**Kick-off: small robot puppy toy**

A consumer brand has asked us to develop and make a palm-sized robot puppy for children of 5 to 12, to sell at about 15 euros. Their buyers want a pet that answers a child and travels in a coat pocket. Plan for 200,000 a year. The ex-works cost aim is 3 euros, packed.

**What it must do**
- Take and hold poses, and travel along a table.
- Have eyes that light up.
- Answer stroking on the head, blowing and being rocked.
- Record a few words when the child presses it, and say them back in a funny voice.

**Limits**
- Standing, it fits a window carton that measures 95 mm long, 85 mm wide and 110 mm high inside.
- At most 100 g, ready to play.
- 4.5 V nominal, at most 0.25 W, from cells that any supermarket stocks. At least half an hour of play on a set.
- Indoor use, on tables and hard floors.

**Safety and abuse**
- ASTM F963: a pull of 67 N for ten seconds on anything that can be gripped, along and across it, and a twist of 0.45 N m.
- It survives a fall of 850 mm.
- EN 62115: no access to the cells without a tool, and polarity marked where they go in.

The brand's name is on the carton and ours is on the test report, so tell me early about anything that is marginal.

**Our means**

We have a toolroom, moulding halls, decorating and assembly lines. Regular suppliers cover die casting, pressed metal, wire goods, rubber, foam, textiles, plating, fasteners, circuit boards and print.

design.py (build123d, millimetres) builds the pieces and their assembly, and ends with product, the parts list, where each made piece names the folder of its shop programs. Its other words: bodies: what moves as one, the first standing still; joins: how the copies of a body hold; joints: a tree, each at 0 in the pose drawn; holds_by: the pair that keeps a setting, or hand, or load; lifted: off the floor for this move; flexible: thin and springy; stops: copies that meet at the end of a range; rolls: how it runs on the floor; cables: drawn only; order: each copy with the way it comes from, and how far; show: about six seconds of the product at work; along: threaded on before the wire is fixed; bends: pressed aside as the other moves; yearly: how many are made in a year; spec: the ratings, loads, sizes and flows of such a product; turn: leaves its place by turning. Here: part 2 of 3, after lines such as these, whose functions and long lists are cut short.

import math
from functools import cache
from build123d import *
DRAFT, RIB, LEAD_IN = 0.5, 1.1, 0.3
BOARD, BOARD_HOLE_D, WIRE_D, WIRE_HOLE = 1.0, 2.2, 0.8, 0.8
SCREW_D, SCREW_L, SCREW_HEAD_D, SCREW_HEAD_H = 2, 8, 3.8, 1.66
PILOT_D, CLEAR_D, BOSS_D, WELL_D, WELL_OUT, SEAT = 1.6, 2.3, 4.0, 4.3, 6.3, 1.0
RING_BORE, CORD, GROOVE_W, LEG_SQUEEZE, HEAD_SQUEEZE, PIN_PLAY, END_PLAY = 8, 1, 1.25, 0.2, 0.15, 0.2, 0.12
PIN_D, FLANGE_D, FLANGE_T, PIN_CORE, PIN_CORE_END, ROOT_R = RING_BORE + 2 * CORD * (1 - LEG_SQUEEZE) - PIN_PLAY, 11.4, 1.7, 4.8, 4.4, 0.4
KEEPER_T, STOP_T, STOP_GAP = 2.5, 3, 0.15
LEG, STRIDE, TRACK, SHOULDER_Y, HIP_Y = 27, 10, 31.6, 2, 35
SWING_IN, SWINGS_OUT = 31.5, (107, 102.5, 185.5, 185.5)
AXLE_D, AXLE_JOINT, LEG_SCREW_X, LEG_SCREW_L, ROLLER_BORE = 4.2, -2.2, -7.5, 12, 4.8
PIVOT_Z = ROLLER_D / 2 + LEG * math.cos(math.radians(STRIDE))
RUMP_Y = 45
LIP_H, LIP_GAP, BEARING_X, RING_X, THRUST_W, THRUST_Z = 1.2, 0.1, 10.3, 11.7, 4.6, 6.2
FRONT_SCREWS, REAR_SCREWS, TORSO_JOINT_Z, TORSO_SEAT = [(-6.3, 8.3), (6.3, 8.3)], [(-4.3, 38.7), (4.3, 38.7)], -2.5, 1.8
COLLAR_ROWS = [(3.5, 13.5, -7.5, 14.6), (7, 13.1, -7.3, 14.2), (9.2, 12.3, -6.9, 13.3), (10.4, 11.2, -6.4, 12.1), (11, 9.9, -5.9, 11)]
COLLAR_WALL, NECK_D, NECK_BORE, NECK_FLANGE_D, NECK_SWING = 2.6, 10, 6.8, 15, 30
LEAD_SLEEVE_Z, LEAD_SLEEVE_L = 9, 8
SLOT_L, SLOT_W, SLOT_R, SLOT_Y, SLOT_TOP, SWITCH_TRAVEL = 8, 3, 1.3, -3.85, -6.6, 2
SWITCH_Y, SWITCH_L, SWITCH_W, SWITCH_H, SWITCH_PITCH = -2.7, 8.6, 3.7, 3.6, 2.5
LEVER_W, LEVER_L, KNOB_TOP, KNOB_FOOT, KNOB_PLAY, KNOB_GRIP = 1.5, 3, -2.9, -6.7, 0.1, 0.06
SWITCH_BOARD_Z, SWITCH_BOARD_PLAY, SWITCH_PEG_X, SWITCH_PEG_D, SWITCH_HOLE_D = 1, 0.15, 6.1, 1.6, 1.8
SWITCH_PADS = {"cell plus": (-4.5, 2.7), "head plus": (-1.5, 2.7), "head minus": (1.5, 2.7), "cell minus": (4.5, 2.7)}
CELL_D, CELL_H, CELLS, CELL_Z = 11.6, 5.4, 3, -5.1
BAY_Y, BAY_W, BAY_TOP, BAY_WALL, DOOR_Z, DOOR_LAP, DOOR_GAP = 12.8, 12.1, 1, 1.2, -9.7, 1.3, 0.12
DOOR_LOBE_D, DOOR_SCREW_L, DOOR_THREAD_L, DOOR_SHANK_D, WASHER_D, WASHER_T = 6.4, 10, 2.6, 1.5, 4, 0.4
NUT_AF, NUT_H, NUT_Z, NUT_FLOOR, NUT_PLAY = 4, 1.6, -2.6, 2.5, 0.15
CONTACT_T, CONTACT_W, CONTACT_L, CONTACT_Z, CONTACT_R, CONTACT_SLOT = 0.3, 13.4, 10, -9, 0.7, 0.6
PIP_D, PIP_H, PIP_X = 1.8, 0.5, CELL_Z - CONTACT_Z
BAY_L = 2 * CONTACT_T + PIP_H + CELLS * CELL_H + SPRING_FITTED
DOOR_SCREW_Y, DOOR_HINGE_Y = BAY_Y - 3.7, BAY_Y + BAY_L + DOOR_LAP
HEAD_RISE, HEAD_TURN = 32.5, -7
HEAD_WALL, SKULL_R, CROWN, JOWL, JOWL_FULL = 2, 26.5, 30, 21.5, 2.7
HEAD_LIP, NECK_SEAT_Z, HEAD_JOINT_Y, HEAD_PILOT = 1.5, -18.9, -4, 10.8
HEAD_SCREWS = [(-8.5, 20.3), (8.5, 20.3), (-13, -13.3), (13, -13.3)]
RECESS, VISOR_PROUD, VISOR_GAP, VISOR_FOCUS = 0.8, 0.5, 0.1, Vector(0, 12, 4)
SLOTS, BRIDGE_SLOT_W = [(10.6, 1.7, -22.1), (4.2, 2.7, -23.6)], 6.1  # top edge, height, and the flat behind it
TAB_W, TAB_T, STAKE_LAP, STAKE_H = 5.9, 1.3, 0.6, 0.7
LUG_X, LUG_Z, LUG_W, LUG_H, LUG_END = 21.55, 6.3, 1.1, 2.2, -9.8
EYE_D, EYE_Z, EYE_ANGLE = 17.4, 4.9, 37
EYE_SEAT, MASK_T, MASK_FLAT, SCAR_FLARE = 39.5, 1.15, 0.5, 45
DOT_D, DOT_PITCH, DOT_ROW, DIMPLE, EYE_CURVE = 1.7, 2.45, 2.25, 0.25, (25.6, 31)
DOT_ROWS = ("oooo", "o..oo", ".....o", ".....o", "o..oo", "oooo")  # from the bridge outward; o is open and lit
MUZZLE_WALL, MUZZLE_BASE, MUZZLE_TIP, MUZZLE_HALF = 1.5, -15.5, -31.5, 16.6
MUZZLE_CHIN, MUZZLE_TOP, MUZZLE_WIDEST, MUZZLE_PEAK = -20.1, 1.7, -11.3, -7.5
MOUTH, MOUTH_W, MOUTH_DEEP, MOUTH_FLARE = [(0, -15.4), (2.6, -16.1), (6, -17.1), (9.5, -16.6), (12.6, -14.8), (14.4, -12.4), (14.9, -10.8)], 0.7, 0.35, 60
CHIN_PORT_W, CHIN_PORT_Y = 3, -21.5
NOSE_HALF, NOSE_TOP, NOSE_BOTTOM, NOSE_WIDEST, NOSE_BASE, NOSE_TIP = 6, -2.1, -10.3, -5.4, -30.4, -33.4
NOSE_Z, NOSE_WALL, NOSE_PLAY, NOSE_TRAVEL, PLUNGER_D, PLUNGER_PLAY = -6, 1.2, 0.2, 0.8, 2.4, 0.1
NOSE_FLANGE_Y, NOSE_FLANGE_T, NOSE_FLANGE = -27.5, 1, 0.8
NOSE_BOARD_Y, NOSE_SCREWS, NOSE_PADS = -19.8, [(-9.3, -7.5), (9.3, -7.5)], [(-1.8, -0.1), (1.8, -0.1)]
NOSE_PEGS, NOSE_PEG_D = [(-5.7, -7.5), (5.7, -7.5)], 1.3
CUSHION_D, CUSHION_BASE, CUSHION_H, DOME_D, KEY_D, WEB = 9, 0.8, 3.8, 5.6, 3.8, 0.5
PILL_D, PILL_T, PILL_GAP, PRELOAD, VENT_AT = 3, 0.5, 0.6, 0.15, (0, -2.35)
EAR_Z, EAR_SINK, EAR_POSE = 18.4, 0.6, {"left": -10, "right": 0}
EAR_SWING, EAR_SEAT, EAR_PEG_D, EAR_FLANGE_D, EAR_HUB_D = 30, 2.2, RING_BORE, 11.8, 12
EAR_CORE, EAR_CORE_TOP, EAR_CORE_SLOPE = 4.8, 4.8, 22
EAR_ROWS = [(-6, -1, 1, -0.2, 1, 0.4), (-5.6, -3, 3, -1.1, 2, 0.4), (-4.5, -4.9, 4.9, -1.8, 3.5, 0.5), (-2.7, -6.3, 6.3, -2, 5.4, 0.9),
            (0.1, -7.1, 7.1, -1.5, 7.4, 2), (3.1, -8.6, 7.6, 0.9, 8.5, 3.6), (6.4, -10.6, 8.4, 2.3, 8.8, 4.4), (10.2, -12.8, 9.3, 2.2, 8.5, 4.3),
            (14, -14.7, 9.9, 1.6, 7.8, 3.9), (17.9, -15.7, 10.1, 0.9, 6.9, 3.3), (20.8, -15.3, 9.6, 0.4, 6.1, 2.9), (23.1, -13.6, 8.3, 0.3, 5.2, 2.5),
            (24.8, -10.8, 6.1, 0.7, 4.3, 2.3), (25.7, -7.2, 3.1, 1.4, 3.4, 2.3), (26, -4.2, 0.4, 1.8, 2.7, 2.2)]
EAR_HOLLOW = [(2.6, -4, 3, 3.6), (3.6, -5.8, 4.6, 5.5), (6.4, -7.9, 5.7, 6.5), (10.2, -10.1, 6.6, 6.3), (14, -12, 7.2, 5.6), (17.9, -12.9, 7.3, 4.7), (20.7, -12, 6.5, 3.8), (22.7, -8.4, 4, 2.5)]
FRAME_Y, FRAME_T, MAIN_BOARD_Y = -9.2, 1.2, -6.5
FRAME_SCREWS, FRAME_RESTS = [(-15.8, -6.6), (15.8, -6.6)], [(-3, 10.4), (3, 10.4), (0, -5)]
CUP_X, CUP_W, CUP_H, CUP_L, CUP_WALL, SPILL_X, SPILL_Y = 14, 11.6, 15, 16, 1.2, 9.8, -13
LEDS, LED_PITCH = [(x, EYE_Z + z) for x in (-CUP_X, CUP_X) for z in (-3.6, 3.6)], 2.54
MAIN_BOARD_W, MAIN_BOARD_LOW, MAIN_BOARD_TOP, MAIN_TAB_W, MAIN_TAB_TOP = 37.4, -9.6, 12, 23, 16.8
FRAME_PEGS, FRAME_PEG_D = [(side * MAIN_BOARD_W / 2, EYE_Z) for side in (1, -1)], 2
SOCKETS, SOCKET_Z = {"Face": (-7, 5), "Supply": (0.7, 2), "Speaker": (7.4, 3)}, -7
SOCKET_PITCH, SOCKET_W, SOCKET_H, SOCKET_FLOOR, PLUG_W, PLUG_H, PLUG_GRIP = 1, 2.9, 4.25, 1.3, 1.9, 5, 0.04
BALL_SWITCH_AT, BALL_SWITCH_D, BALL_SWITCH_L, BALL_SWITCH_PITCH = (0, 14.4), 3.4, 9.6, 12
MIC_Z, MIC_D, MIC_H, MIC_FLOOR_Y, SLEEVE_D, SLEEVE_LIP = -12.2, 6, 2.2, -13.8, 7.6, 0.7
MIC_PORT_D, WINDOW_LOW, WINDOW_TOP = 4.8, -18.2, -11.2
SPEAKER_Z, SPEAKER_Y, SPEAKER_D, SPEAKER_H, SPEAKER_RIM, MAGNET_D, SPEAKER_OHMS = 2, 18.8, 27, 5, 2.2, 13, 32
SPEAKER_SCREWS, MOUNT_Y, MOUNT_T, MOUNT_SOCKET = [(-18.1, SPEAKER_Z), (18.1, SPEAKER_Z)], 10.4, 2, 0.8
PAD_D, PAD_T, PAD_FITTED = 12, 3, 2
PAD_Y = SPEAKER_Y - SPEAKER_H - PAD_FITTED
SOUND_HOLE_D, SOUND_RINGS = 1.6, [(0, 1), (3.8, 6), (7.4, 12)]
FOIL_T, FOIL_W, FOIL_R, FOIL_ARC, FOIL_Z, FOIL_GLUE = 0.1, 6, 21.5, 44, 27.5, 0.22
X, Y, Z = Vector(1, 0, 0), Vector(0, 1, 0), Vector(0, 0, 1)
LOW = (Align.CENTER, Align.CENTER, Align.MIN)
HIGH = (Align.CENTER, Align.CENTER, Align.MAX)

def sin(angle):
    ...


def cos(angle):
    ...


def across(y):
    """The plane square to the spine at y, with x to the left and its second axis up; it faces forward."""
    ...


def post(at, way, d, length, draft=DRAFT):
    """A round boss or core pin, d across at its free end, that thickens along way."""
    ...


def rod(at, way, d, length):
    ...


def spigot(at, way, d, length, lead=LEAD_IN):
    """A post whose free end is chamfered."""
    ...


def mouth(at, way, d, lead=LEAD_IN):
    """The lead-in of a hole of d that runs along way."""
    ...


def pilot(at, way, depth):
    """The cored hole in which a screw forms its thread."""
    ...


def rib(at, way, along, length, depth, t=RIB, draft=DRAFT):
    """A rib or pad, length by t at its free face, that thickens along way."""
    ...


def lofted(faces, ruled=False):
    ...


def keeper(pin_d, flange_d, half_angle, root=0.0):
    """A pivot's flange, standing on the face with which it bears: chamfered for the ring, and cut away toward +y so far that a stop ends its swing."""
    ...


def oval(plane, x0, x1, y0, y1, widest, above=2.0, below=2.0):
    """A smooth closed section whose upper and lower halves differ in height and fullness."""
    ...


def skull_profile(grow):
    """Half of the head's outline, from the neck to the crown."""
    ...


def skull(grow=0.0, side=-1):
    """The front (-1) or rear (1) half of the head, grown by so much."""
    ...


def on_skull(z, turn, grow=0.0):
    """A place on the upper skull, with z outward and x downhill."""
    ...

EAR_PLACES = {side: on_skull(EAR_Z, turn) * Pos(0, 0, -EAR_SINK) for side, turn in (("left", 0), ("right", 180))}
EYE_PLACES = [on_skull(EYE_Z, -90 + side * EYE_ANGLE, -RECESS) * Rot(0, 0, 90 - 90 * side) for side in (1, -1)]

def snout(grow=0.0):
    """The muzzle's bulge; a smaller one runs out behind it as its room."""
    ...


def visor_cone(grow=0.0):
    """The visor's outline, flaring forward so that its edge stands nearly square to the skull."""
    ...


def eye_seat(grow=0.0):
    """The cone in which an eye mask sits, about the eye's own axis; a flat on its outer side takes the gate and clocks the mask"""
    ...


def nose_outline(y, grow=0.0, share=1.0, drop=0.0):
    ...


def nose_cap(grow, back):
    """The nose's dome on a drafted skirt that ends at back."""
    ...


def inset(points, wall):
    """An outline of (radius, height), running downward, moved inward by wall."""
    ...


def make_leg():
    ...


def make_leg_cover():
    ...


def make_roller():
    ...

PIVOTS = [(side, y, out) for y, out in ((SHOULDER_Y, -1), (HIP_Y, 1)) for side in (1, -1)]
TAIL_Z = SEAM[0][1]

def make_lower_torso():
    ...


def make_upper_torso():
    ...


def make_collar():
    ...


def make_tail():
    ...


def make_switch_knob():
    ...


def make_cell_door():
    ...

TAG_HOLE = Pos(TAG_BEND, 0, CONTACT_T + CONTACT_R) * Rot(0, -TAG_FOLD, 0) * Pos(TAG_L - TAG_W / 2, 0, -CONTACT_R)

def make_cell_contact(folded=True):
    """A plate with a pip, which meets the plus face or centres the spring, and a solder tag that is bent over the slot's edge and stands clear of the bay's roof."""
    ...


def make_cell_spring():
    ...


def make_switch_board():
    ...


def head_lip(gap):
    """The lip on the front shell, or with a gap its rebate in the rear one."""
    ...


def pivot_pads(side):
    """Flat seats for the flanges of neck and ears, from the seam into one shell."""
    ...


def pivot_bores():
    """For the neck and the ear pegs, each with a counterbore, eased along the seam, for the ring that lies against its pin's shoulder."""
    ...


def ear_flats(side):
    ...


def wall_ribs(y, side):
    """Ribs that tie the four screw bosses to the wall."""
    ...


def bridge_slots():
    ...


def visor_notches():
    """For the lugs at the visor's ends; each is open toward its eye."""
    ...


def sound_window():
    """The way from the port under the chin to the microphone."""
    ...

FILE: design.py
def make_front_head_shell():
    with BuildPart() as shell:
        # bosses for the rear shell and the frame, seats for the nose board, flats for the visor's tabs
        add([post((x, HEAD_JOINT_Y, z), -Y, BOSS_D, 16) for x, z in HEAD_SCREWS])
        add(wall_ribs(HEAD_JOINT_Y - 1, -1))
        for x, z in FRAME_SCREWS:
            add(spigot((x, MAIN_BOARD_Y - SEAT, z), -Y, BOSS_D, 16))
            add(rib((x + math.copysign(4.5, x), FRAME_Y - 0.4, z), -Y, X, 6.5, 12))
        add([post((x, NOSE_BOARD_Y, z), -Y, WELL_OUT, 7) for x, z in NOSE_SCREWS])
        add(post((0, NOSE_BOARD_Y - CUSHION_BASE + 0.15, NOSE_Z), -Y, CUSHION_D, 6))
        for x, z in NOSE_PEGS:
            add(rib((x + math.copysign(0.2, x), NOSE_BOARD_Y, z), -Y, X, NOSE_PEG_D + 0.9, 7, NOSE_PEG_D + 0.3))
            add(spigot((x, NOSE_BOARD_Y + BOARD + LEAD_IN, z), -Y, NOSE_PEG_D, BOARD + LEAD_IN))
        add([rib((0, y, top - high / 2), -Y, X, BRIDGE_SLOT_W + 2, 4, high + 2) for top, high, y in SLOTS])
        add(pivot_pads(-1))
        add(skull(-1.4), mode=Mode.INTERSECT)
        add(skull() - skull(-HEAD_WALL))
        # the face: the visor's recess and notches, the eye seats and two slots at the bridge
        add(visor_cone() - skull(-RECESS) - snout(), mode=Mode.SUBTRACT)
        with Locations(*EYE_PLACES):
            add(eye_seat(0.03), mode=Mode.SUBTRACT)
            # room for the scar of the mask's gate
            add(post((0, EYE_D / 2 - MASK_FLAT - 0.2, -2.1), Z, 1.8, 2, SCAR_FLARE), mode=Mode.SUBTRACT)
        add(bridge_slots() + visor_notches(), mode=Mode.SUBTRACT)
        add(head_lip(0))
        add(pivot_bores() + ear_flats(-1), mode=Mode.SUBTRACT)
        # under the muzzle: the nose's stop, the plunger's guide, which keeps the nose from cocking, the sound hole, sockets for the muzzle's bosses
        add(cushion_hollow(), mode=Mode.SUBTRACT)
        extrude(nose_outline(NOSE_FLANGE_Y + NOSE_FLANGE_T + NOSE_TRAVEL, NOSE_FLANGE + 0.5, drop=NOSE_FLANGE), 2, dir=-Y, mode=Mode.SUBTRACT)
        add([rod((0, -23, NOSE_Z), -Y, PLUNGER_D + 2 * PLUNGER_PLAY + 0.04, 4), sound_window()], mode=Mode.SUBTRACT)
        for x, z in NOSE_SCREWS:
            add([rod((x, NOSE_BOARD_Y, z), -Y, CLEAR_D, SEAT), post((x, NOSE_BOARD_Y - SEAT, z), -Y, BOSS_D + 0.2, 6)], mode=Mode.SUBTRACT)
        add([pilot((x, HEAD_JOINT_Y, z), -Y, HEAD_PILOT) for x, z in HEAD_SCREWS], mode=Mode.SUBTRACT)
        add([pilot((x, MAIN_BOARD_Y - SEAT, z), -Y, 9) for x, z in FRAME_SCREWS], mode=Mode.SUBTRACT)
    return shell.part


def make_rear_head_shell():
    with BuildPart() as shell:
        add([post((x, HEAD_JOINT_Y, z), Y, WELL_OUT - 0.1, 28) for x, z in HEAD_SCREWS])
        add(wall_ribs(HEAD_LIP + 0.5, 1))
        # the speaker's seat, and the bosses for its mount
        add(post((0, SPEAKER_Y - SPEAKER_RIM + 0.4, SPEAKER_Z), Y, SPEAKER_D + 2.6, 9, 1))
        add([post((0, SPEAKER_Y, SPEAKER_Z), -Y, SPEAKER_D + 0.25, 3), post((0, SPEAKER_Y + 8, SPEAKER_Z), -Y, SPEAKER_D - 2.6, 8, 1)], mode=Mode.SUBTRACT)
        add(mouth((0, SPEAKER_Y - SPEAKER_RIM + 0.4, SPEAKER_Z), Y, SPEAKER_D + 0.28, 0.4), mode=Mode.SUBTRACT)
        for x, z in SPEAKER_SCREWS:
            add(spigot((x, MOUNT_Y - MOUNT_SOCKET, z), Y, BOSS_D, 10 + MOUNT_SOCKET))
            add(rib((x + math.copysign(4, x), MOUNT_Y + 0.5, z), Y, X, 5, 9))
            add(rib((x - math.copysign(2.6, x), SPEAKER_Y - SPEAKER_RIM + 0.6, z), Y, X, 2.4, 5))
        # the stops of neck and ears
        add(pivot_pads(1))
        add(rib((0, NECK_D / 2 + STOP_GAP, NECK_SEAT_Z + KEEPER_T / 2 - 0.4), Y, Z, KEEPER_T + 0.8, 14, STOP_T))
        for place in map(Plane, EAR_PLACES.values()):
            add(rib(place.origin + Y * (EAR_PEG_D / 2 + STOP_GAP) - place.z_dir * (EAR_SEAT + KEEPER_T / 2 - 0.4), Y, place.z_dir, KEEPER_T + 0.8, 13, STOP_T))
        add(Solid.revolve(skull_profile(-1).rotate(Axis.Z, -90), 360, Axis.Z), mode=Mode.INTERSECT)
        add(skull(0, 1) - skull(-HEAD_WALL, 1))
        add(head_lip(LIP_GAP), mode=Mode.SUBTRACT)
        add(pivot_bores() + ear_flats(1), mode=Mode.SUBTRACT)
        for x, z in HEAD_SCREWS:
            add([rod((x, HEAD_JOINT_Y, z), Y, CLEAR_D, SEAT), post((x, HEAD_JOINT_Y + SEAT, z), Y, WELL_D - 0.1, 26)], mode=Mode.SUBTRACT)
        add([pilot((x, MOUNT_Y - MOUNT_SOCKET, z), Y, 6.6 + MOUNT_SOCKET) for x, z in SPEAKER_SCREWS], mode=Mode.SUBTRACT)
        with BuildSketch(across(SKULL_R + 1)):
            with Locations((0, SPEAKER_Z)):
                for radius, count in SOUND_RINGS:
                    with PolarLocations(radius, count):
                        Circle(SOUND_HOLE_D / 2)
        extrude(amount=6, mode=Mode.SUBTRACT)
    return shell.part


def make_visor(staked=True):
    with BuildPart() as visor:
        # two tabs, heat-staked behind the bridge, and the lugs that keep its ends down
        for top, _, y in SLOTS:
            head = (TAB_W + 2 * STAKE_LAP, STAKE_H, TAB_T + 2 * STAKE_LAP)
            with Locations((0, y + (0 if staked else math.prod(head) / (TAB_W * TAB_T)), top - 0.1 - TAB_T / 2)):
                Box(TAB_W, 8, TAB_T, align=(Align.CENTER, Align.MAX, Align.CENTER))
                if staked:
                    Box(*head, align=(Align.CENTER, Align.MIN, Align.CENTER))
        add([rib((side * LUG_X, LUG_END, LUG_Z), -Y, Z, LUG_H, 8, LUG_W) - skull(-HEAD_WALL - VISOR_GAP) for side in (1, -1)])
        add(skull(-RECESS / 2), mode=Mode.INTERSECT)
        add((visor_cone(-VISOR_GAP) & skull(VISOR_PROUD)) - skull(-RECESS) - snout(VISOR_GAP))
    return visor.part


def eye_dots():
    """The dots of an eye as (down, outward, lit): a ring that is broken toward the bridge."""
    return [((row - (len(DOT_ROWS) - 1) / 2) * DOT_ROW, (k - (len(dots) - 1) / 2) * DOT_PITCH, dot == "o") for row, dots in enumerate(DOT_ROWS) for k, dot in enumerate(dots)]


def dimple_floor(down, side):
    return -DIMPLE - side ** 2 / (2 * EYE_CURVE[0]) - down ** 2 / (2 * EYE_CURVE[1])


def under_eye(depth):
    """What lies below an eye's surface, about the eye's own axis; it is alike above and below, so that one mask serves both eyes."""
    level, upright = EYE_CURVE
    ends = [Vector(side * (upright - depth) * sin(40), 0, (upright - depth) * cos(40) - upright) for side in (1, -1)]
    corners = [ends[1], Vector(ends[1].X, 0, -level), Vector(ends[0].X, 0, -level), ends[0]]
    profile = Face(Wire([Edge.make_three_point_arc(ends[0], (0, 0, -depth), ends[1]), *(Edge.make_line(a, b) for a, b in zip(corners, corners[1:]))]))
    spine = Axis((0, 0, -level), X)
    return Solid.revolve(profile.rotate(spine, -90), 180, spine)


def make_eye_mask():
    with BuildPart() as mask:
        add(eye_seat())
        add(under_eye(0.02), mode=Mode.INTERSECT)
        add(under_eye(MASK_T), mode=Mode.SUBTRACT)
        with Locations(*[(down, side) for down, side, lit in eye_dots() if lit]):
            Cylinder(DOT_D / 2, 8, mode=Mode.SUBTRACT)
        with Locations(*[(down, side, dimple_floor(down, side)) for down, side, lit in eye_dots() if not lit]):
            Cylinder(DOT_D / 2 - 0.1, 2, align=LOW, mode=Mode.SUBTRACT)
    return mask.part


def mouth_groove():
    """Its upper wall lies along the pull; the lower one flares, so that it stands nearly square to the skin and leaves a blunt lip."""
    line, sections = [(-x, z) for x, z in MOUTH[:0:-1]] + MOUTH, []
    for (x0, z0), (x1, z1) in zip(inset(line, -MOUTH_W / 2), inset(line, MOUTH_W / 2)):
        lip = min((at for at, _ in snout().find_intersection_points(Axis((x1, 0, z1), -Y))), key=lambda at: at.Y)
        root = Vector(x0, lip.Y + MOUTH_W * cos(MOUTH_FLARE) / sin(MOUTH_FLARE), z0)
        sections.append(Face(Wire.make_polygon([root, root + (lip - root) * 3, root - Y * 6])))
    with BuildPart() as groove:
        loft(sections)
        add(snout(-MOUTH_DEEP), mode=Mode.SUBTRACT)
    return groove.part


def chin_port():
    return rib((0, CHIN_PORT_Y, MUZZLE_CHIN + 1), Y, Z, 4, 7, CHIN_PORT_W, 3.5)


def make_muzzle():
    with BuildPart() as muzzle:
        # the nose's guide and two screw bosses
        add(lofted([nose_outline(NOSE_FLANGE_Y, NOSE_PLAY + 1.2), nose_outline(MUZZLE_TIP, NOSE_PLAY + 1.3)], ruled=True))
        add([spigot((x, NOSE_BOARD_Y - SEAT, z), -Y, BOSS_D, 10) for x, z in NOSE_SCREWS])
        add(snout(-MUZZLE_WALL / 2), mode=Mode.INTERSECT)
        add(snout() - snout(-MUZZLE_WALL) - skull())
        add(lofted([nose_outline(NOSE_FLANGE_Y + 0.1, NOSE_PLAY + 0.08), nose_outline(MUZZLE_TIP - 1, NOSE_PLAY - 0.02)], ruled=True), mode=Mode.SUBTRACT)
        extrude(nose_outline(NOSE_FLANGE_Y, NOSE_FLANGE + 0.2, drop=NOSE_FLANGE - 0.3), 2, dir=Y, mode=Mode.SUBTRACT)
        add(mouth_groove(), mode=Mode.SUBTRACT)
        # the microphone's port under the chin, and the pilots
        add(chin_port(), mode=Mode.SUBTRACT)
        add([pilot((x, NOSE_BOARD_Y - SEAT, z), -Y, 6.6) for x, z in NOSE_SCREWS], mode=Mode.SUBTRACT)
    return muzzle.part


def make_nose():
    back, tip = NOSE_FLANGE_Y + NOSE_FLANGE_T, NOSE_BOARD_Y - CUSHION_H + PRELOAD
    with BuildPart() as nose:
        add(nose_cap(0, back - 0.3))
        # flange, hollow and plunger
        extrude(nose_outline(back, NOSE_FLANGE - 0.05, drop=NOSE_FLANGE - 0.3), NOSE_FLANGE_T, dir=-Y)
        add(nose_cap(-NOSE_WALL, back + 0.5), mode=Mode.SUBTRACT)
        add(spigot((0, tip, NOSE_Z), -Y, PLUNGER_D, tip - NOSE_TIP - NOSE_WALL / 2))
    return nose.part


def cushion_hollow():
    """The room in the front shell for the cushion's dome."""
    return post((0, NOSE_BOARD_Y - CUSHION_H - 0.5, NOSE_Z), Y, DOME_D + 2 * WEB + 0.1, 5)


def make_nose_cushion():
    """A key on a thin cone, standing on a flat rim."""
    shoulder = CUSHION_H - 1.1
    with BuildPart() as cushion:
        with BuildSketch(Plane.XZ):
            Polygon((DOME_D / 2, 0), (CUSHION_D / 2, 0), (CUSHION_D / 2, CUSHION_BASE), (DOME_D / 2 + WEB, CUSHION_BASE), (KEY_D / 2 + 0.25, shoulder + 0.3), (KEY_D / 2 + 0.15, CUSHION_H), (0, CUSHION_H),
                    (0, PILL_GAP + PILL_T), (PILL_D / 2, PILL_GAP + PILL_T), (PILL_D / 2 + 0.1, shoulder + 0.1), (DOME_D / 2, CUSHION_BASE - 0.2), align=None)
        revolve()
    return cushion.part


def make_nose_board():
    """Its face, with the comb and the cushion's vent, is up."""
    with BuildPart() as board:
        with BuildSketch():
            add(nose_board_outline())
            with Locations(*[(x, z - NOSE_Z) for x, z in NOSE_SCREWS]):
                Circle(BOARD_HOLE_D / 2, mode=Mode.SUBTRACT)
            with Locations(*[(x, z - NOSE_Z) for x, z in NOSE_PEGS]):
                Circle(NOSE_PEG_D / 2 + 0.1, mode=Mode.SUBTRACT)
            with Locations(*[(x, z - NOSE_Z) for x, z in NOSE_PADS], VENT_AT):
                Circle(WIRE_HOLE / 2, mode=Mode.SUBTRACT)
        extrude(amount=BOARD)
    return board.part


def nose_board_outline():
    x, z = NOSE_SCREWS[1]
    with BuildSketch() as outline:
        with Locations((0, z - NOSE_Z)):
            SlotCenterToCenter(2 * x, 6)
        with Locations((0, z - NOSE_Z - 3)):
            Rectangle(CUSHION_D + 0.4, 12.2, align=(Align.CENTER, Align.MIN))
        fillet([v for v in outline.vertices() if abs(v.X) < CUSHION_D / 2 + 1 and v.Y > 0], 1)
    return outline.sketch


def make_inner_frame():
    """Two light cups, each parted into an upper and a lower chamber, on a plate that carries the main board and the microphone."""
    back = FRAME_Y + FRAME_T
    with BuildPart() as frame:
        for grow, taper, mode in ((CUP_WALL, 0.7, Mode.ADD), (-0.25, -0.7, Mode.SUBTRACT)):
            with BuildSketch(across(FRAME_Y)):
                with Locations((CUP_X, EYE_Z), (-CUP_X, EYE_Z)):
                    SlotOverall(CUP_H + 2 * grow, CUP_W + 2 * grow, rotation=90)
            extrude(amount=CUP_L, taper=taper, mode=mode)
        add([rib((x, FRAME_Y - CUP_L, EYE_Z), Y, X, CUP_W + 0.6, CUP_L, 0.9) for x in (CUP_X, -CUP_X)])
        add(skull(-HEAD_WALL - 0.4), mode=Mode.INTERSECT)
        # the cups are open toward the bridge, so that their lamps light its two windows
        add(rib((0, SPILL_Y, EYE_Z), -Y, X, 2 * SPILL_X, CUP_L, 2 * CUP_H, 1), mode=Mode.SUBTRACT)
        add(post((0, MIC_FLOOR_Y - FRAME_T, MIC_Z), Y, SLEEVE_D + 1.8, FRAME_Y - MIC_FLOOR_Y + FRAME_T, 1))
        with BuildSketch(across(back)):
            with Locations((CUP_X, EYE_Z), (-CUP_X, EYE_Z)):
                SlotOverall(CUP_H + 2 * CUP_WALL + 0.3, CUP_W + 2 * CUP_WALL + 0.3, rotation=90)
            with Locations((0, EYE_Z)):
                Rectangle(2 * CUP_X, CUP_H)
            with Locations(*[(x, z + 1.5) for x, z in FRAME_SCREWS]):
                SlotCenterToCenter(3, WELL_OUT + 0.3, rotation=90)
            with Locations((0, (MIC_Z + EYE_Z) / 2)):
                SlotCenterToCenter(EYE_Z - MIC_Z, SLEEVE_D + 2.2, rotation=90)
        extrude(amount=FRAME_T)
        add([post((x, MAIN_BOARD_Y, z), -Y, WELL_OUT, 2) for x, z in FRAME_SCREWS])
        add([post((x, MAIN_BOARD_Y, z), -Y, 2, 2) for x, z in FRAME_RESTS])
        add([spigot((x, MAIN_BOARD_Y + BOARD + 2 * LEAD_IN, z), -Y, FRAME_PEG_D, 3.6) for x, z in FRAME_PEGS])
        for x, z in FRAME_SCREWS:
            add([rod((x, MAIN_BOARD_Y, z), -Y, CLEAR_D, SEAT), post((x, MAIN_BOARD_Y - SEAT, z), -Y, BOSS_D + 0.2, 2)], mode=Mode.SUBTRACT)
        add([rod((x, back, z), -Y, 3.6, FRAME_T) for x, z in LEDS], mode=Mode.SUBTRACT)
        add([post((0, MIC_FLOOR_Y, MIC_Z), Y, SLEEVE_D - 0.3, 6), rod((0, MIC_FLOOR_Y, MIC_Z), -Y, MIC_PORT_D + 1, FRAME_T)], mode=Mode.SUBTRACT)
        add(mouth((0, back, MIC_Z), -Y, SLEEVE_D - 0.2), mode=Mode.SUBTRACT)
    return frame.part

def make_microphone_sleeve():
    with BuildPart() as sleeve:
        Cylinder(SLEEVE_D / 2, MIC_H + SLEEVE_LIP, align=LOW)
        chamfer(sleeve.edges().sort_by(Axis.Z)[0], LEAD_IN)
        with Locations((0, 0, SLEEVE_LIP)):
            Cylinder(MIC_D / 2 - 0.1, MIC_H, align=LOW, mode=Mode.SUBTRACT)
        Hole(MIC_PORT_D / 2)
        add(mouth((0, 0, MIC_H + SLEEVE_LIP), -Z, MIC_D - 0.2), mode=Mode.SUBTRACT)
    return sleeve.part


def main_board_holes():
    """Holes for leads, as (x, height) in the head."""
    lamps = [(x + side * LED_PITCH / 2, z) for x, z in LEDS for side in (1, -1)]
    return lamps + [(BALL_SWITCH_AT[0] + side * BALL_SWITCH_PITCH / 2, BALL_SWITCH_AT[1]) for side in (1, -1)]


def make_main_board():
    """Its chips are up and face the rear of the head, so its x is the head's -x."""
    with BuildPart() as board:
        with BuildSketch() as outline:
            with Locations((0, MAIN_BOARD_LOW)):
                RectangleRounded(MAIN_BOARD_W, MAIN_BOARD_TOP - MAIN_BOARD_LOW, 2.5, align=(Align.CENTER, Align.MIN))
                RectangleRounded(MAIN_TAB_W, MAIN_TAB_TOP - MAIN_BOARD_LOW, 2.5, align=(Align.CENTER, Align.MIN))
            fillet([v for v in outline.vertices() if abs(v.Y - MAIN_BOARD_TOP) < 0.01 and abs(v.X) < MAIN_TAB_W / 2 + 0.01], 1)
            with Locations(*FRAME_PEGS):
                Circle(FRAME_PEG_D / 2 + 0.1, mode=Mode.SUBTRACT)
            with Locations(*[(-x, z) for x, z in FRAME_SCREWS]):
                Circle(BOARD_HOLE_D / 2, mode=Mode.SUBTRACT)
            with Locations(*[(-x, z) for x, z in main_board_holes()]):
                Circle(WIRE_HOLE / 2, mode=Mode.SUBTRACT)
        extrude(amount=BOARD)
    return board.part


def make_speaker_mount():
    """A strap whose raised middle presses a foam pad on the speaker's magnet."""
    span = SPEAKER_SCREWS[1][0]
    with BuildPart() as mount:
        with BuildSketch():
            SlotCenterToCenter(2 * span, WELL_OUT)
            Circle(PAD_D / 2 + 1)
        extrude(amount=-MOUNT_T)
        add(post((0, 0, PAD_Y - MOUNT_Y), -Z, PAD_D + 0.6, PAD_Y - MOUNT_Y))
        add(post((0, 0, PAD_Y - MOUNT_Y - MOUNT_T), -Z, PAD_D - 2.6, 3), mode=Mode.SUBTRACT)
        with Locations((span, 0), (-span, 0)):
            CounterBoreHole(CLEAR_D / 2, BOSS_D / 2 + 0.1, MOUNT_SOCKET)
    return mount.part


def make_speaker_pad():
    """Self-adhesive foam at its free thickness."""
    with BuildPart() as pad:
        Cylinder(PAD_D / 2, PAD_T, align=LOW)
    return pad.part


def make_touch_foil():
    """A curved strip, from the edge where its curve starts. Pressed on, it takes the crown's double curve"""
    with BuildPart() as foil:
        with BuildSketch(Plane.YZ):
            Rectangle(FOIL_W, FOIL_T, align=(Align.CENTER, Align.MIN))
        revolve(axis=Axis((0, 0, FOIL_R + FOIL_T), -Y), revolution_arc=FOIL_ARC)
    return foil.part


@cache
def ear_hollow(grow=0.0):
    return lofted([oval(Plane.YZ.offset(x + (x - 13) * grow / 10), y0 - grow, y1 + grow, -7, top + grow, min(top - 2.5, 0.5) - 1, 2.6) for x, y0, y1, top in EAR_HOLLOW])


def under_ear_top(z):
    """A plane through z on the peg's axis that slopes as the ear's top does, and faces down."""
    return Plane((0, 0, z), z_dir=(sin(EAR_CORE_SLOPE), 0, -cos(EAR_CORE_SLOPE)))


def ear_core(grow=0.0):
    """The peg's bore, which runs on into the root."""
    return post((0, 0, 7), -Z, EAR_CORE - 0.15 + 2 * grow, 13).split(under_ear_top(EAR_CORE_TOP + grow))


def ear_peg():
    """Filleted into the root."""
    r = EAR_PEG_D / 2
    with BuildPart() as peg:
        with BuildSketch(Plane.XZ) as profile:
            Polygon((0, -EAR_SEAT - END_PLAY), (r, -EAR_SEAT - END_PLAY), (r, END_PLAY), (r + 1, END_PLAY), (r + 1, 1), (0, 1), align=None)
            fillet(profile.vertices().sort_by_distance((r, END_PLAY, 0))[0], ROOT_R)
        revolve()
    return peg.part


def make_left_ear():
    with BuildPart() as ear:
        loft([oval(Plane.YZ.offset(x), y0, y1, z0, z1, widest, 2.2, 2.8) for x, y0, y1, z0, z1, widest in EAR_ROWS])
        with Locations((0, 0, END_PLAY)):
            Box(16, 24, 4, align=HIGH, mode=Mode.SUBTRACT)
        add(ear_hollow(), mode=Mode.SUBTRACT)
        # a half hub in the hollow, which is the ring's shoulder and covers the flange; the hollow peg and its flange
        add(post((0, 0, END_PLAY), Z, EAR_HUB_D, 8).split(Plane.YZ).split(under_ear_top(EAR_CORE_TOP - LEAD_IN)))
        add(ear_peg())
        with Locations(Pos(0, 0, -EAR_SEAT - END_PLAY) * Rot(0, 180, 0)):
            add(keeper(EAR_PEG_D, EAR_FLANGE_D, EAR_SWING, ROOT_R))
        add(ear_core(), mode=Mode.SUBTRACT)
    return ear.part


def make_right_ear():
    with BuildPart() as ear:
        add(mirror(make_left_ear(), Plane.XZ, mode=Mode.PRIVATE))
    return ear.part


# ---------------------------------------------------------------- bought parts

def make_screw(length):
    with BuildPart() as screw:
        with BuildSketch(Plane.XZ):
            Polygon((0, -length), (0.2, -length), (SCREW_D / 2, 1.6 - length), (SCREW_D / 2, 0), (SCREW_HEAD_D / 2, 0), (SCREW_HEAD_D / 2, 0.96), (1.3, SCREW_HEAD_H), (0, SCREW_HEAD_H), align=None)
        revolve()
        with Locations((0, 0, SCREW_HEAD_H)):
            Box(2, 0.5, 1, align=HIGH, mode=Mode.SUBTRACT)
            Box(0.5, 2, 1, align=HIGH, mode=Mode.SUBTRACT)
    return screw.part


def make_door_screw():
    """M2 with the head of ISO 7045 and a reduced shank, which the retaining washer grips"""
    with BuildPart() as screw:
        Cylinder(2, 1.6, align=LOW)
        fillet(screw.edges().sort_by(Axis.Z)[-1], 0.7)
        Cylinder(DOOR_SHANK_D / 2, DOOR_SCREW_L, align=HIGH)
        with Locations((0, 0, -DOOR_SCREW_L)):
            Cylinder(1, DOOR_THREAD_L, align=LOW)
        with Locations((0, 0, 1.6)):
            Box(2, 0.5, 1, align=HIGH, mode=Mode.SUBTRACT)
            Box(0.5, 2, 1, align=HIGH, mode=Mode.SUBTRACT)
    return screw.part


def make_door_nut():
    """ISO 4032 M2"""
    with BuildPart() as nut:
        with BuildSketch():
            RegularPolygon(NUT_AF / 2, 6, major_radius=False)
            Circle(1, mode=Mode.SUBTRACT)
        extrude(amount=NUT_H)
    return nut.part


def make_retaining_washer():
    with BuildPart() as washer:
        Cylinder(WASHER_D / 2, WASHER_T, align=LOW)
        Hole(DOOR_SHANK_D / 2 - 0.02)
    return washer.part


def make_friction_ring(bore):
    with BuildPart() as ring:
        Torus((bore + CORD) / 2, CORD / 2)
    return ring.part


def make_lead_sleeve():
    with BuildPart() as sleeve:
        Cylinder(WIRE_D + 0.5, LEAD_SLEEVE_L, align=LOW)
        Hole(WIRE_D + 0.1)
    return sleeve.part


def make_cell():
    """LR44 of IEC 60086, standing on its plus face."""
    with BuildPart() as cell:
        Cylinder(CELL_D / 2, CELL_H - 0.4, align=LOW)
        fillet(cell.edges().filter_by(GeomType.CIRCLE), 0.4)
        Cylinder(4.4, CELL_H, align=LOW)
    return cell.part


def make_slide_switch():
    """Its case hangs below z = 0 and its three pins stand above."""
    with BuildPart() as case:
        Box(SWITCH_L, SWITCH_W, SWITCH_H, align=HIGH)
        with Locations((0, 0, -1.2)):
            Box(3 * LEVER_W + SWITCH_TRAVEL, SWITCH_W - 0.9, SWITCH_H, align=HIGH, mode=Mode.SUBTRACT)
        with GridLocations(SWITCH_PITCH, 0, 3, 1):
            Cylinder(0.35, BOARD + 0.9, align=LOW)
    return case.part


def make_switch_slider():
    with BuildPart() as slider:
        with Locations((0, 0, -SWITCH_H)):
            Box(3 * LEVER_W, SWITCH_W - 1, SWITCH_H - 1.25, align=LOW)
            Box(LEVER_W, LEVER_W, LEVER_L, align=HIGH)
    return slider.part


def make_eye_led():
    with BuildPart() as lamp:
        Cylinder(1.5, 5.16, align=LOW)
        fillet(lamp.edges().sort_by(Axis.Z)[-1], 1.45)
        Cylinder(1.9, 1, align=LOW)
        with GridLocations(LED_PITCH, 0, 2, 1):
            Box(0.5, 0.5, 4, align=HIGH)
    return lamp.part


def make_ball_switch():
    """A can that lies on the board, with a lead bent down at each end."""
    with BuildPart() as can:
        with Locations((0, 0, BALL_SWITCH_D / 2)):
            Cylinder(BALL_SWITCH_D / 2, BALL_SWITCH_L, rotation=(0, 90, 0))
            Cylinder(0.25, BALL_SWITCH_PITCH, rotation=(0, 90, 0))
        with Locations((0, 0, BALL_SWITCH_D / 2 + 0.35)):
            with GridLocations(BALL_SWITCH_PITCH, 0, 2, 1):
                Cylinder(0.33, BALL_SWITCH_D / 2 + BOARD + 1.2, align=HIGH)
    return can.part


def plug_outline(ways, grip=0.0):
    """A JST SH plug across its contacts; a rib at each end, off its middle, lets it in one way only."""
    with BuildSketch() as outline:
        Rectangle(ways * SOCKET_PITCH + 0.6, PLUG_W + grip)
        Rectangle(ways * SOCKET_PITCH + 1.3, PLUG_W / 3, align=(Align.CENTER, Align.MIN))
    return outline.sketch


def make_socket(ways):
    with BuildPart() as socket:
        Box(ways * SOCKET_PITCH + 2, SOCKET_W, SOCKET_H, align=LOW)
        extrude(Plane.XY.offset(SOCKET_FLOOR) * plug_outline(ways), SOCKET_H, mode=Mode.SUBTRACT)
    return socket.part


def make_plug(ways):
    with BuildPart() as plug:
        extrude(plug_outline(ways, PLUG_GRIP), PLUG_H)
        with Locations((0, 0, PLUG_H)):
            Box(ways * SOCKET_PITCH + 2, SOCKET_W - 0.1, 1.2, align=HIGH)
    return plug.part


def make_microphone():
    with BuildPart() as capsule:
        Cylinder(MIC_D / 2, MIC_H, align=LOW)
        with Locations((1.2, 0, MIC_H), (-1.2, 0, MIC_H)):
            Cylinder(0.6, 0.3, align=LOW)
    return capsule.part


def make_speaker():
    """It faces down from z = 0; the magnet and two solder tags are behind."""
    with BuildPart() as speaker:
        with BuildSketch(Plane.XZ):
            Polygon((0, 0.4), (3, 0.6), (4.5, 1.3), (SPEAKER_D / 2 - 1.3, 0.6), (SPEAKER_D / 2 - 1.3, 0), (SPEAKER_D / 2, 0), (SPEAKER_D / 2, SPEAKER_RIM),
                    (MAGNET_D / 2, SPEAKER_RIM + 0.6), (MAGNET_D / 2, SPEAKER_H), (0, SPEAKER_H), align=None)
        revolve()
        with Locations((2, -10, SPEAKER_RIM), (-2, -10, SPEAKER_RIM)):
            Box(2, 2.6, 0.9, align=LOW)
    return speaker.part


def make_contact_pill():
    with BuildPart() as pill:
        Cylinder(PILL_D / 2, PILL_T, align=LOW)
    return pill.part


# ---------------------------------------------------------------- places

def forward(x, y, z):
    return Plane((x, y, z), x_dir=X, z_dir=-Y).location


def backward(x, y, z):
    return Plane((x, y, z), x_dir=-X, z_dir=Y).location


def downward(x, y, z):
    return Pos(x, y, z) * Rot(180, 0, 0)


def point(place, x=0.0, y=0.0, z=0.0):
    return [round(v, 3) for v in (place * Pos(x, y, z)).position]


def way(place, x, y, z):
    return [round(v, 5) for v in ((place * Pos(x, y, z)).position - place.position).normalized()]


TORSO = Pos(0, 0, PIVOT_Z)
HEAD = TORSO * Pos(0, 0, HEAD_RISE) * Rot(0, 0, HEAD_TURN)
LEGS = [TORSO * Pos(side * TRACK / 2, y, 0) * Rot(out * STRIDE, 0, 0) * Rot(0, 0, 90 - 90 * side) for side, y, out in PIVOTS]
EARS = {side: HEAD * place * Rot(0, 0, EAR_POSE[side]) for side, place in EAR_PLACES.items()}
RINGS = [leg * Pos(RING_X - TRACK / 2, 0, 0) * Rot(0, 90, 0) for leg in LEGS] + [ear * Pos(0, 0, END_PLAY - GROOVE_W / 2) for ear in EARS.values()]
FOIL = on_skull(FOIL_Z, -90, -HEAD_WALL) * Pos(0, 0, -FOIL_GLUE - FOIL_R - FOIL_T) * Rot(0, 0, 90) * Rot(0, 180 + FOIL_ARC / 2, 0) * Pos(0, 0, -FOIL_R - FOIL_T)
CONTACTS = [Plane((0, y, CONTACT_Z), x_dir=Z, z_dir=Y * facing).location for y, facing in ((BAY_Y, 1), (BAY_Y + BAY_L, -1))]
SWITCH = TORSO * Pos(0, SWITCH_Y, SWITCH_BOARD_Z)
SOCKET_PLACES = {name: HEAD * backward(x, MAIN_BOARD_Y + BOARD, SOCKET_Z) for name, (x, _) in SOCKETS.items()}
SCREWS = {
    "torso": [TORSO * downward(x, y, TORSO_JOINT_Z - TORSO_SEAT) for x, y in FRONT_SCREWS + REAR_SCREWS],
    "nose": [HEAD * backward(x, NOSE_BOARD_Y + BOARD, z) for x, z in NOSE_SCREWS],
    "frame": [HEAD * backward(x, MAIN_BOARD_Y + BOARD, z) for x, z in FRAME_SCREWS],
    "speaker": [HEAD * forward(x, MOUNT_Y - MOUNT_T, z) for x, z in SPEAKER_SCREWS],
    "head": [HEAD * backward(x, HEAD_JOINT_Y + SEAT, z) for x, z in HEAD_SCREWS],
}

if __name__ == "__main__":
    leg, leg_cover, roller, screw, leg_screw = make_leg(), make_leg_cover(), make_roller(), make_screw(SCREW_L), make_screw(LEG_SCREW_L)
    eye_mask, eye_led, cell, cell_contact, pivot_ring = make_eye_mask(), make_eye_led(), make_cell(), make_cell_contact(), make_friction_ring(RING_BORE)
    assembly = Compound(children=[
        TORSO * make_lower_torso(),  # Lower torso-1
        TORSO * make_upper_torso(),  # Upper torso-1
        TORSO * make_collar(),  # Collar-1
        TORSO * Pos(0, RUMP_Y, TAIL_Z) * make_tail(),  # Tail-1
        TORSO * Pos(0, 0, SWITCH_BOARD_Z) * make_switch_board(),  # Switch board-1
        SWITCH * make_slide_switch(),  # Slide switch-1
        SWITCH * Pos(SWITCH_TRAVEL / 2, 0, 0) * make_switch_slider(),  # Switch slider-1
        TORSO * Pos(SWITCH_TRAVEL / 2, 0, 0) * make_switch_knob(),  # Switch knob-1
        *[TORSO * place * cell_contact for place in CONTACTS],  # Cell contact
        TORSO * CONTACTS[1] * Pos(PIP_X, 0, CONTACT_T) * make_cell_spring(),  # Cell spring-1
        *[TORSO * backward(0, BAY_Y + CONTACT_T + PIP_H + k * CELL_H, CELL_Z) * cell for k in range(CELLS)],  # Cell
        TORSO * make_cell_door(),  # Cell door-1
        TORSO * downward(0, DOOR_SCREW_Y, DOOR_Z - SEAT) * make_door_screw(),  # Door screw-1
        TORSO * downward(0, DOOR_SCREW_Y, NUT_Z - NUT_FLOOR - NUT_PLAY) * make_retaining_washer(),  # Retaining washer-1
        TORSO * Pos(0, DOOR_SCREW_Y, NUT_Z) * make_door_nut(),  # Door nut-1
        *[place * leg for place in LEGS],  # Leg
        *[place * leg_cover for place in LEGS],  # Leg cover
        *[place * Pos(0, 0, -LEG) * roller for place in LEGS],  # Roller
        *[place * Plane((LEG_SCREW_X, 0, -LEG), z_dir=-X).location * leg_screw for place in LEGS],  # Leg screw
        *[place * pivot_ring for place in RINGS],  # Pivot ring
        TORSO * Pos(0, 0, COLLAR_ROWS[-1][0] + GROOVE_W / 2) * make_friction_ring(NECK_D),  # Neck ring-1
        TORSO * Pos(0, 0, LEAD_SLEEVE_Z) * make_lead_sleeve(),  # Lead sleeve-1
        HEAD * make_front_head_shell(),  # Front head shell-1
        HEAD * make_rear_head_shell(),  # Rear head shell-1
        HEAD * make_visor(),  # Visor-1
        *[HEAD * place * eye_mask for place in EYE_PLACES],  # Eye mask
        HEAD * make_muzzle(),  # Muzzle-1
        HEAD * make_nose(),  # Nose-1
        HEAD * forward(0, NOSE_BOARD_Y, NOSE_Z) * make_nose_cushion(),  # Nose cushion-1
        HEAD * forward(0, NOSE_BOARD_Y - PILL_GAP, NOSE_Z) * make_contact_pill(),  # Contact pill-1
        HEAD * forward(0, NOSE_BOARD_Y + BOARD, NOSE_Z) * make_nose_board(),  # Nose board-1
        HEAD * make_inner_frame(),  # Inner frame-1
        HEAD * backward(0, MIC_FLOOR_Y, MIC_Z) * make_microphone_sleeve(),  # Microphone sleeve-1
        HEAD * backward(0, MIC_FLOOR_Y + SLEEVE_LIP, MIC_Z) * make_microphone(),  # Microphone-1
        HEAD * backward(0, MAIN_BOARD_Y, 0) * make_main_board(),  # Main board-1
        *[HEAD * forward(x, MAIN_BOARD_Y, z) * eye_led for x, z in LEDS],  # Eye LED
        HEAD * backward(BALL_SWITCH_AT[0], MAIN_BOARD_Y + BOARD, BALL_SWITCH_AT[1]) * make_ball_switch(),  # Ball switch-1
        SOCKET_PLACES["Face"] * make_socket(SOCKETS["Face"][1]),  # Face socket-1
        SOCKET_PLACES["Face"] * Pos(0, 0, SOCKET_FLOOR) * make_plug(SOCKETS["Face"][1]),  # Face plug-1
        SOCKET_PLACES["Supply"] * make_socket(SOCKETS["Supply"][1]),  # Supply socket-1
        SOCKET_PLACES["Supply"] * Pos(0, 0, SOCKET_FLOOR) * make_plug(SOCKETS["Supply"][1]),  # Supply plug-1
        SOCKET_PLACES["Speaker"] * make_socket(SOCKETS["Speaker"][1]),  # Speaker socket-1
        SOCKET_PLACES["Speaker"] * Pos(0, 0, SOCKET_FLOOR) * make_plug(SOCKETS["Speaker"][1]),  # Speaker plug-1
        HEAD * FOIL * make_touch_foil(),  # Touch foil-1
        HEAD * forward(0, SPEAKER_Y, SPEAKER_Z) * make_speaker(),  # Speaker-1
        HEAD * backward(0, MOUNT_Y, SPEAKER_Z) * make_speaker_mount(),  # Speaker mount-1
        HEAD * backward(0, PAD_Y, SPEAKER_Z) * make_speaker_pad(),  # Speaker pad-1
        EARS["left"] * make_left_ear(),  # Left ear-1
        EARS["right"] * make_right_ear(),  # Right ear-1
        *[place * screw for places in SCREWS.values() for place in places],  # Screw
    ])


# ---------------------------------------------------------------- product

def copies(name, count):
    return [f"{name}-{k + 1}" for k in range(count)]


def screws(group):
    first = sum(len(places) for places in list(SCREWS.values())[:list(SCREWS).index(group)])
    return [f"Screw-{first + k + 1}" for k in range(len(SCREWS[group]))]


def made(material, finish, *names, **more):
    return {name: {"folder": name.lower().replace(" ", "_"), "material": material, "finish": finish, **more} for name in names}


def put(names, direction=None, travel=0):
    return {"put": [names] if isinstance(names, str) else names, **({"from": direction, "travel": travel} if direction else {})}


def stretch(ring):
    """A rubber ring has no gap to open: it is stretched over its pin's flange"""
    return {"put": [ring], "in_place": "opened"}


def lead(colour, *stations):
    """A 30 AWG lead through (body, place, direction), each in that body's own frame."""
    frames = {"torso": TORSO, "head": HEAD}
    return {"d": WIRE_D, "finish": f"{colour} plastic", "through": [[body, point(frames[body], *at), way(frames[body], *heading)] for body, at, heading in stations]}


def switch_pad(name, up):
    return "torso", (*SWITCH_PADS[name], SWITCH_BOARD_Z + BOARD), (0, 0, up)


def plug_way(name, k):
    """Where a lead enters way k of a plug, counted from 1."""
    x, ways = SOCKETS[name]
    return "head", (x + (k - (ways + 1) / 2) * SOCKET_PITCH, MAIN_BOARD_Y + BOARD + SOCKET_FLOOR + PLUG_H, SOCKET_Z), (0, -1, 0)


def tag(k, heading):
    return "torso", point(CONTACTS[k] * TAG_HOLE), heading


WHITE, BLUE, BLACK = "#f1eee6 plastic", "#0b4fb3 plastic", "#15181c plastic"
UP, DOWN, AHEAD, BEHIND = [0, 0, 1], [0, 0, -1], way(HEAD, 0, -1, 0), way(HEAD, 0, 1, 0)
LEG_NAMES = ["left front", "right front", "left hind", "right hind"]
LEG_JOINTS = ["left shoulder", "right shoulder", "left hip", "right hip"]
LEG_ENDS = [{-out * (SWING_IN + STRIDE): "Lower torso-1", out * (swing - STRIDE): "Rear head shell-1" if out > 0 else "Muzzle-1"} for (_, _, out), swing in zip(PIVOTS, SWINGS_OUT)]
NECK_RANGE = [-NECK_SWING - HEAD_TURN, NECK_SWING - HEAD_TURN]
EAR_RANGES = {side: [-EAR_SWING - pose, EAR_SWING - pose] for side, pose in EAR_POSE.items()}
EAR_RINGS = {side: f"Pivot ring-{k}" for k, side in enumerate(EARS, len(LEGS) + 1)}
SLIDE_SWITCH = f"slide switch SS12D00 SPDT 30 V 0.3 A, {SWITCH_TRAVEL} mm travel, with detent"
TWIST, PULL = 0.45, 67

product = {
    "name": "Robot puppy toy",
    "yearly": 200000,
    "pieces": {
        **made("ABS", WHITE, "Lower torso", "Upper torso", "Cell door", "Front head shell", "Rear head shell", "Nose", "Speaker mount"),
        **made("ABS", BLUE, "Collar", "Tail", "Leg", "Leg cover", "Roller", "Muzzle", "Left ear", "Right ear", "Inner frame"),
        **made("ABS", BLACK, "Eye mask", "Switch knob"),
        **made("PC", "clear #3fb4e6", "Visor", set=True),
        **made("silicone", "light grey rubber", "Nose cushion"),
        **made("silicone", "black rubber", "Microphone sleeve"),
        **made("foam", "black foam", "Speaker pad"),  # EVA
        **made("steel DC01", "nickel", "Cell contact", set=True),
        **made("spring steel", "nickel", "Cell spring"),
        **made("copper", "copper", "Touch foil", flexible=True),
        **made("FR4", "green", "Main board", "Nose board", "Switch board"),
        "Screw": {"bought": f"TAPPING {SCREW_D}x{SCREW_L}"},
        "Leg screw": {"bought": f"TAPPING {SCREW_D}x{LEG_SCREW_L}"},
        "Pivot ring": {"bought": f"ORING {RING_BORE}x{CORD}"},
        "Neck ring": {"bought": f"ORING {NECK_D}x{CORD}"},
        "Lead sleeve": {"bought": f"heat-shrink cable sleeve 3.2, {LEAD_SLEEVE_L} long", "finish": "black rubber", "material": "rubber", "grams": 0.03},
        "Door screw": {"bought": f"captive pan head screw M2x{DOOR_SCREW_L}, class 8.8, cross recess, reduced shank", "material": "steel", "finish": "zinc steel", "grams": 0.28,
                       "threads": [{"male": True, "d": 2, "pitch": 0.4, "from": [0, 0, DOOR_THREAD_L - DOOR_SCREW_L], "to": [0, 0, -DOOR_SCREW_L]}]},
        "Door nut": {"bought": "ISO4032 M2"},
        "Retaining washer": {"bought": "retaining washer for captive M2 screws, 4 x 0.4", "material": "PA6", "finish": "white plastic", "grams": 0.01, "flexible": True},  # it springs over the thread
        **{f"{name} socket": {"bought": f"JST SH socket BM0{ways}B-SRSS-TB, 50 V 1 A", "material": "PA6", "finish": "#e8e0c8 plastic", "grams": 0.08} for name, (_, ways) in SOCKETS.items()},
        **{f"{name} plug": {"bought": f"JST SH plug SHR-0{ways}V-S, 50 V 1 A", "material": "PA6", "finish": "white plastic", "grams": 0.04} for name, (_, ways) in SOCKETS.items()},
        # A bought unit's material is that of its case
        "Cell": {"bought": "alkaline button cell LR44 1.5 V 0.11 Ah", "finish": "nickel", "material": "steel", "grams": 1.95},
        "Slide switch": {"bought": SLIDE_SWITCH, "finish": "nickel", "material": "steel", "grams": 0.4},
        "Switch slider": {"bought": SLIDE_SWITCH, "finish": "black plastic", "material": "acetal (POM)", "grams": 0.05},
        "Eye LED": {"bought": "LED 3", "finish": "clear #1a1aff"},  # blue, with a diffused lens that spreads its light 60 degrees each way
        "Ball switch": {"bought": "ball tilt switch 12 V 5 mA, 3.4 x 9.6", "finish": "brass", "material": "brass", "grams": 0.3},
        "Microphone": {"bought": "electret microphone capsule 6 x 2.2, 4.5 V 0.5 mA", "finish": "aluminium", "material": "aluminium", "grams": 0.2},
        "Speaker": {"bought": f"film cone speaker {SPEAKER_D} x {SPEAKER_H}, {SPEAKER_OHMS} ohm 0.25 W", "finish": "#1d3a2c plastic", "material": "ABS", "grams": 4.5},
        "Contact pill": {"bought": "conductive carbon pill 3 x 0.5", "finish": "black rubber", "material": "silicone", "grams": 0.01},
    },
    "bodies": {
        "torso": ["Lower torso-1"],
        "slider": ["Switch slider-1", "Switch knob-1"],
        "head": ["Front head shell-1", "Rear head shell-1", "Visor-1", *copies("Eye mask", 2), "Muzzle-1", "Nose cushion-1", "Contact pill-1", "Nose board-1", "Inner frame-1", "Microphone sleeve-1",
                 "Microphone-1", "Main board-1", *copies("Eye LED", len(LEDS)), "Ball switch-1", "Touch foil-1", "Speaker-1", "Speaker mount-1", "Speaker pad-1",
                 *[f"{name} {half}-1" for name in SOCKETS for half in ("socket", "plug")], *screws("nose"), *screws("frame"), *screws("speaker"), *screws("head")],
        "nose": ["Nose-1"],
        **{f"{side} ear": [f"{side.capitalize()} ear-1", ring] for side, ring in EAR_RINGS.items()},
        **{f"{name} leg": [f"Leg-{k}", f"Leg cover-{k}", f"Leg screw-{k}", f"Pivot ring-{k}"] for k, name in enumerate(LEG_NAMES, 1)},
        **{f"{name} roller": [f"Roller-{k}"] for k, name in enumerate(LEG_NAMES, 1)},
    },
    "joins": [
        ["Visor-1", "Front head shell-1", "stake"],
        ["Contact pill-1", "Nose cushion-1", "overmould"],
        ["Touch foil-1", "Front head shell-1", "glue"],  # by its self-adhesive back, as is the speaker pad
        ["Microphone-1", "Microphone sleeve-1", "press"],
        ["Microphone sleeve-1", "Inner frame-1", "press"],
        ["Speaker pad-1", "Speaker mount-1", "glue"],
        ["Switch knob-1", "Switch slider-1", "press"],
        ["Retaining washer-1", "Door screw-1", "press"],
        *[[f"{name} plug-1", f"{name} socket-1", "press"] for name in SOCKETS],  # the plug's friction lock
        ["Cell spring-1", "Cell contact-2", "solder"],
        *[[contact, "Lower torso-1", "stake"] for contact in copies("Cell contact", 2)],
        *[[part, "Main board-1", "solder"] for part in (*copies("Eye LED", len(LEDS)), "Ball switch-1", *[f"{name} socket-1" for name in SOCKETS])],
        ["Slide switch-1", "Switch board-1", "solder"],
    ],
    "joints": [
        {"name": "neck", "type": "hinge", "on": "torso", "moves": "head", "at": point(HEAD, 0, 0, NECK_SEAT_Z - 1), "axis": UP, "range": NECK_RANGE, "holds_by": ["Neck ring-1", "Front head shell-1"]},
        *[{"name": f"{side} ear", "type": "hinge", "on": "head", "moves": f"{side} ear", "at": point(place, 0, 0, -EAR_SEAT / 2), "axis": way(place, 0, 0, 1), "range": EAR_RANGES[side],
           "holds_by": [EAR_RINGS[side], "Front head shell-1"]} for side, place in EARS.items()],
        {"name": "nose", "type": "slide", "on": "head", "moves": "nose", "at": point(HEAD, 0, NOSE_FLANGE_Y, NOSE_Z), "axis": BEHIND, "range": [0, NOSE_TRAVEL]},
        {"name": "power", "type": "slide", "on": "torso", "moves": "slider", "at": point(SWITCH, 0, 0, -SWITCH_H / 2), "axis": [1, 0, 0], "range": [-SWITCH_TRAVEL, 0], "holds_by": ["Switch slider-1", "Slide switch-1"]},
        *[{"name": joint, "type": "hinge", "on": "torso", "moves": f"{name} leg", "at": point(place, BEARING_X + 1.5 - TRACK / 2), "axis": [1, 0, 0], "range": sorted(ends), "lifted": True,
           "holds_by": [f"Pivot ring-{k}", "Lower torso-1"]} for k, (name, joint, place, ends) in enumerate(zip(LEG_NAMES, LEG_JOINTS, LEGS, LEG_ENDS), 1)],
        *[{"name": f"{name} roller", "type": "hinge", "on": f"{name} leg", "moves": f"{name} roller", "at": point(place, 0, 0, -LEG), "axis": [1, 0, 0]} for name, place in zip(LEG_NAMES, LEGS)],
    ],
    "stops": [
        *[{"joint": "neck", "at": end, "between": ["Rear head shell-1", "Collar-1"]} for end in NECK_RANGE],
        *[{"joint": f"{side} ear", "at": end, "between": [f"{side.capitalize()} ear-1", "Rear head shell-1"]} for side, span in EAR_RANGES.items() for end in span],
        *[{"joint": joint, "at": end, "between": [f"Leg cover-{k}", met]} for k, (joint, ends) in enumerate(zip(LEG_JOINTS, LEG_ENDS), 1) for end, met in ends.items()],
        {"joint": "nose", "at": 0, "between": ["Nose-1", "Muzzle-1"]},
        {"joint": "nose", "at": NOSE_TRAVEL, "between": ["Nose-1", "Front head shell-1"]},
        *[{"joint": "power", "at": end, "between": ["Switch slider-1", "Slide switch-1"]} for end in (-SWITCH_TRAVEL, 0)],
    ],
    "bends": [["Nose cushion-1", "Nose-1"]],  # the key rides down on its web and carries the pill to the comb, 0.35 before the nose stops
    "rolls": {"along": [0, -1, 0], "wheels": [[f"{name} roller", f"Roller-{k}"] for k, name in enumerate(LEG_NAMES, 1)]},
    # Plus contact - resettable fuse - slide switch (the only stop) - up the neck - supply plug - diode - main board; the minus lead runs beside it, unswitched.
    # It feeds the eye LEDs (3 mA each), the speaker's bridge amplifier (1.25 V and 39 mA peak in the coil, 19 mA from the rail) and two regulators.
    # Logic rail, 2.5 V, 7 mA: controller, flash memory, preamplifier and, behind a filter, the microphone; the nose comb and the ball switch close inputs to ground.
    # Touch rail, 2.5 V, 0.05 mA, behind a filter and a regulator of its own: the touch chip, which reads the crown foil.
    # Nose board, microphone and foil share the face plug. Their leads pass round the frame and the board, and are soldered on the bench, as are the speaker's;
    # all are long enough to be plugged in from behind with the board screwed down and the rear shell held beside the head.
    "cables": [
        lead("red", tag(0, (-1, 0, 0.3)), ("torso", (-3.2, 9, 4.7), (0, -1, 0)), switch_pad("cell plus", -1)),
        lead("black", tag(1, (0, -1, 0.2)), ("torso", (3.2, BAY_Y + 4, 4.7), (0, -1, 0)), ("torso", (3.2, 8, 4.7), (0, -1, 0)), switch_pad("cell minus", -1)),
        *[lead(colour, switch_pad(f"head {pole}", 1), *[("torso", (side * 0.45, 0, z), UP) for z in (LEAD_SLEEVE_Z, LEAD_SLEEVE_Z + LEAD_SLEEVE_L)],
               ("head", (side * 0.6, 6, -11.5), (0, 1, 0.6)), ("head", (side * 0.6 + 0.7, 8.8, -8.6), UP), plug_way("Supply", k)) for colour, pole, side, k in (("red", "plus", -1, 1), ("black", "minus", 1, 2))],
        lead("green", ("head", point(FOIL, FOIL_R * sin(FOIL_ARC / 2), 0, FOIL_T + FOIL_R * (1 - cos(FOIL_ARC / 2))), (0, 0.2, -1)), ("head", (-1.5, 1.5, 17), (-0.3, 0.4, -1)),
             ("head", (-12, 4.6, 5), (-0.4, 0.2, -1)), ("head", (-10.5, 5.5, -4.2), (0.4, 0, -1)), plug_way("Face", 1)),
        *[lead("blue", ("head", (x, NOSE_BOARD_Y + BOARD, z), (0, 1, 0)), ("head", (x / 3.6 - 4.5, -13.5, -4), (-0.5, 0.3, -1)), ("head", (x / 3.6 - 7.5, -6, -11.2), (0, 1, -0.2)),
               ("head", (x / 3.6 - 7.5, 3, -12.4), (0, 1, 0)), ("head", (x / 3.6 - 7.5, 5.8, -9.7), UP), plug_way("Face", k)) for k, (x, z) in enumerate(NOSE_PADS, 2)],
        *[lead(colour, ("head", (x, MIC_FLOOR_Y + SLEEVE_LIP + MIC_H + 0.3, MIC_Z), (0, 1, 0)), ("head", (x / 2.4 - 4, -2, -13), (-0.5, 1, 0)), ("head", (x / 2.4 - 5.5, 6, -13), (0, 1, 0)),
               ("head", (x / 2.4 - 5.5, 9, -10), UP), plug_way("Face", k)) for colour, x, k in (("black", -1.2, 4), ("yellow", 1.2, 5))],
        *[lead("white", ("head", (x, SPEAKER_Y - SPEAKER_RIM - 0.9, SPEAKER_Z - 10), (0, -1, 0)), ("head", (x / 4 - 7, 11.5, -5.4), (-0.6, -0.8, 0.4)), ("head", (x / 4 - 9, 6.8, 3), UP),
               ("head", (0, 6, 13 - x / 4), (1, 0, 0)), ("head", (13 - x / 4, 6.4, 4), DOWN), ("head", (9.5 - x / 4, 6, -4.2), (-0.5, 0, -1)), plug_way("Speaker", k)) for k, x in ((3, -2), (1, 2))],
    ],
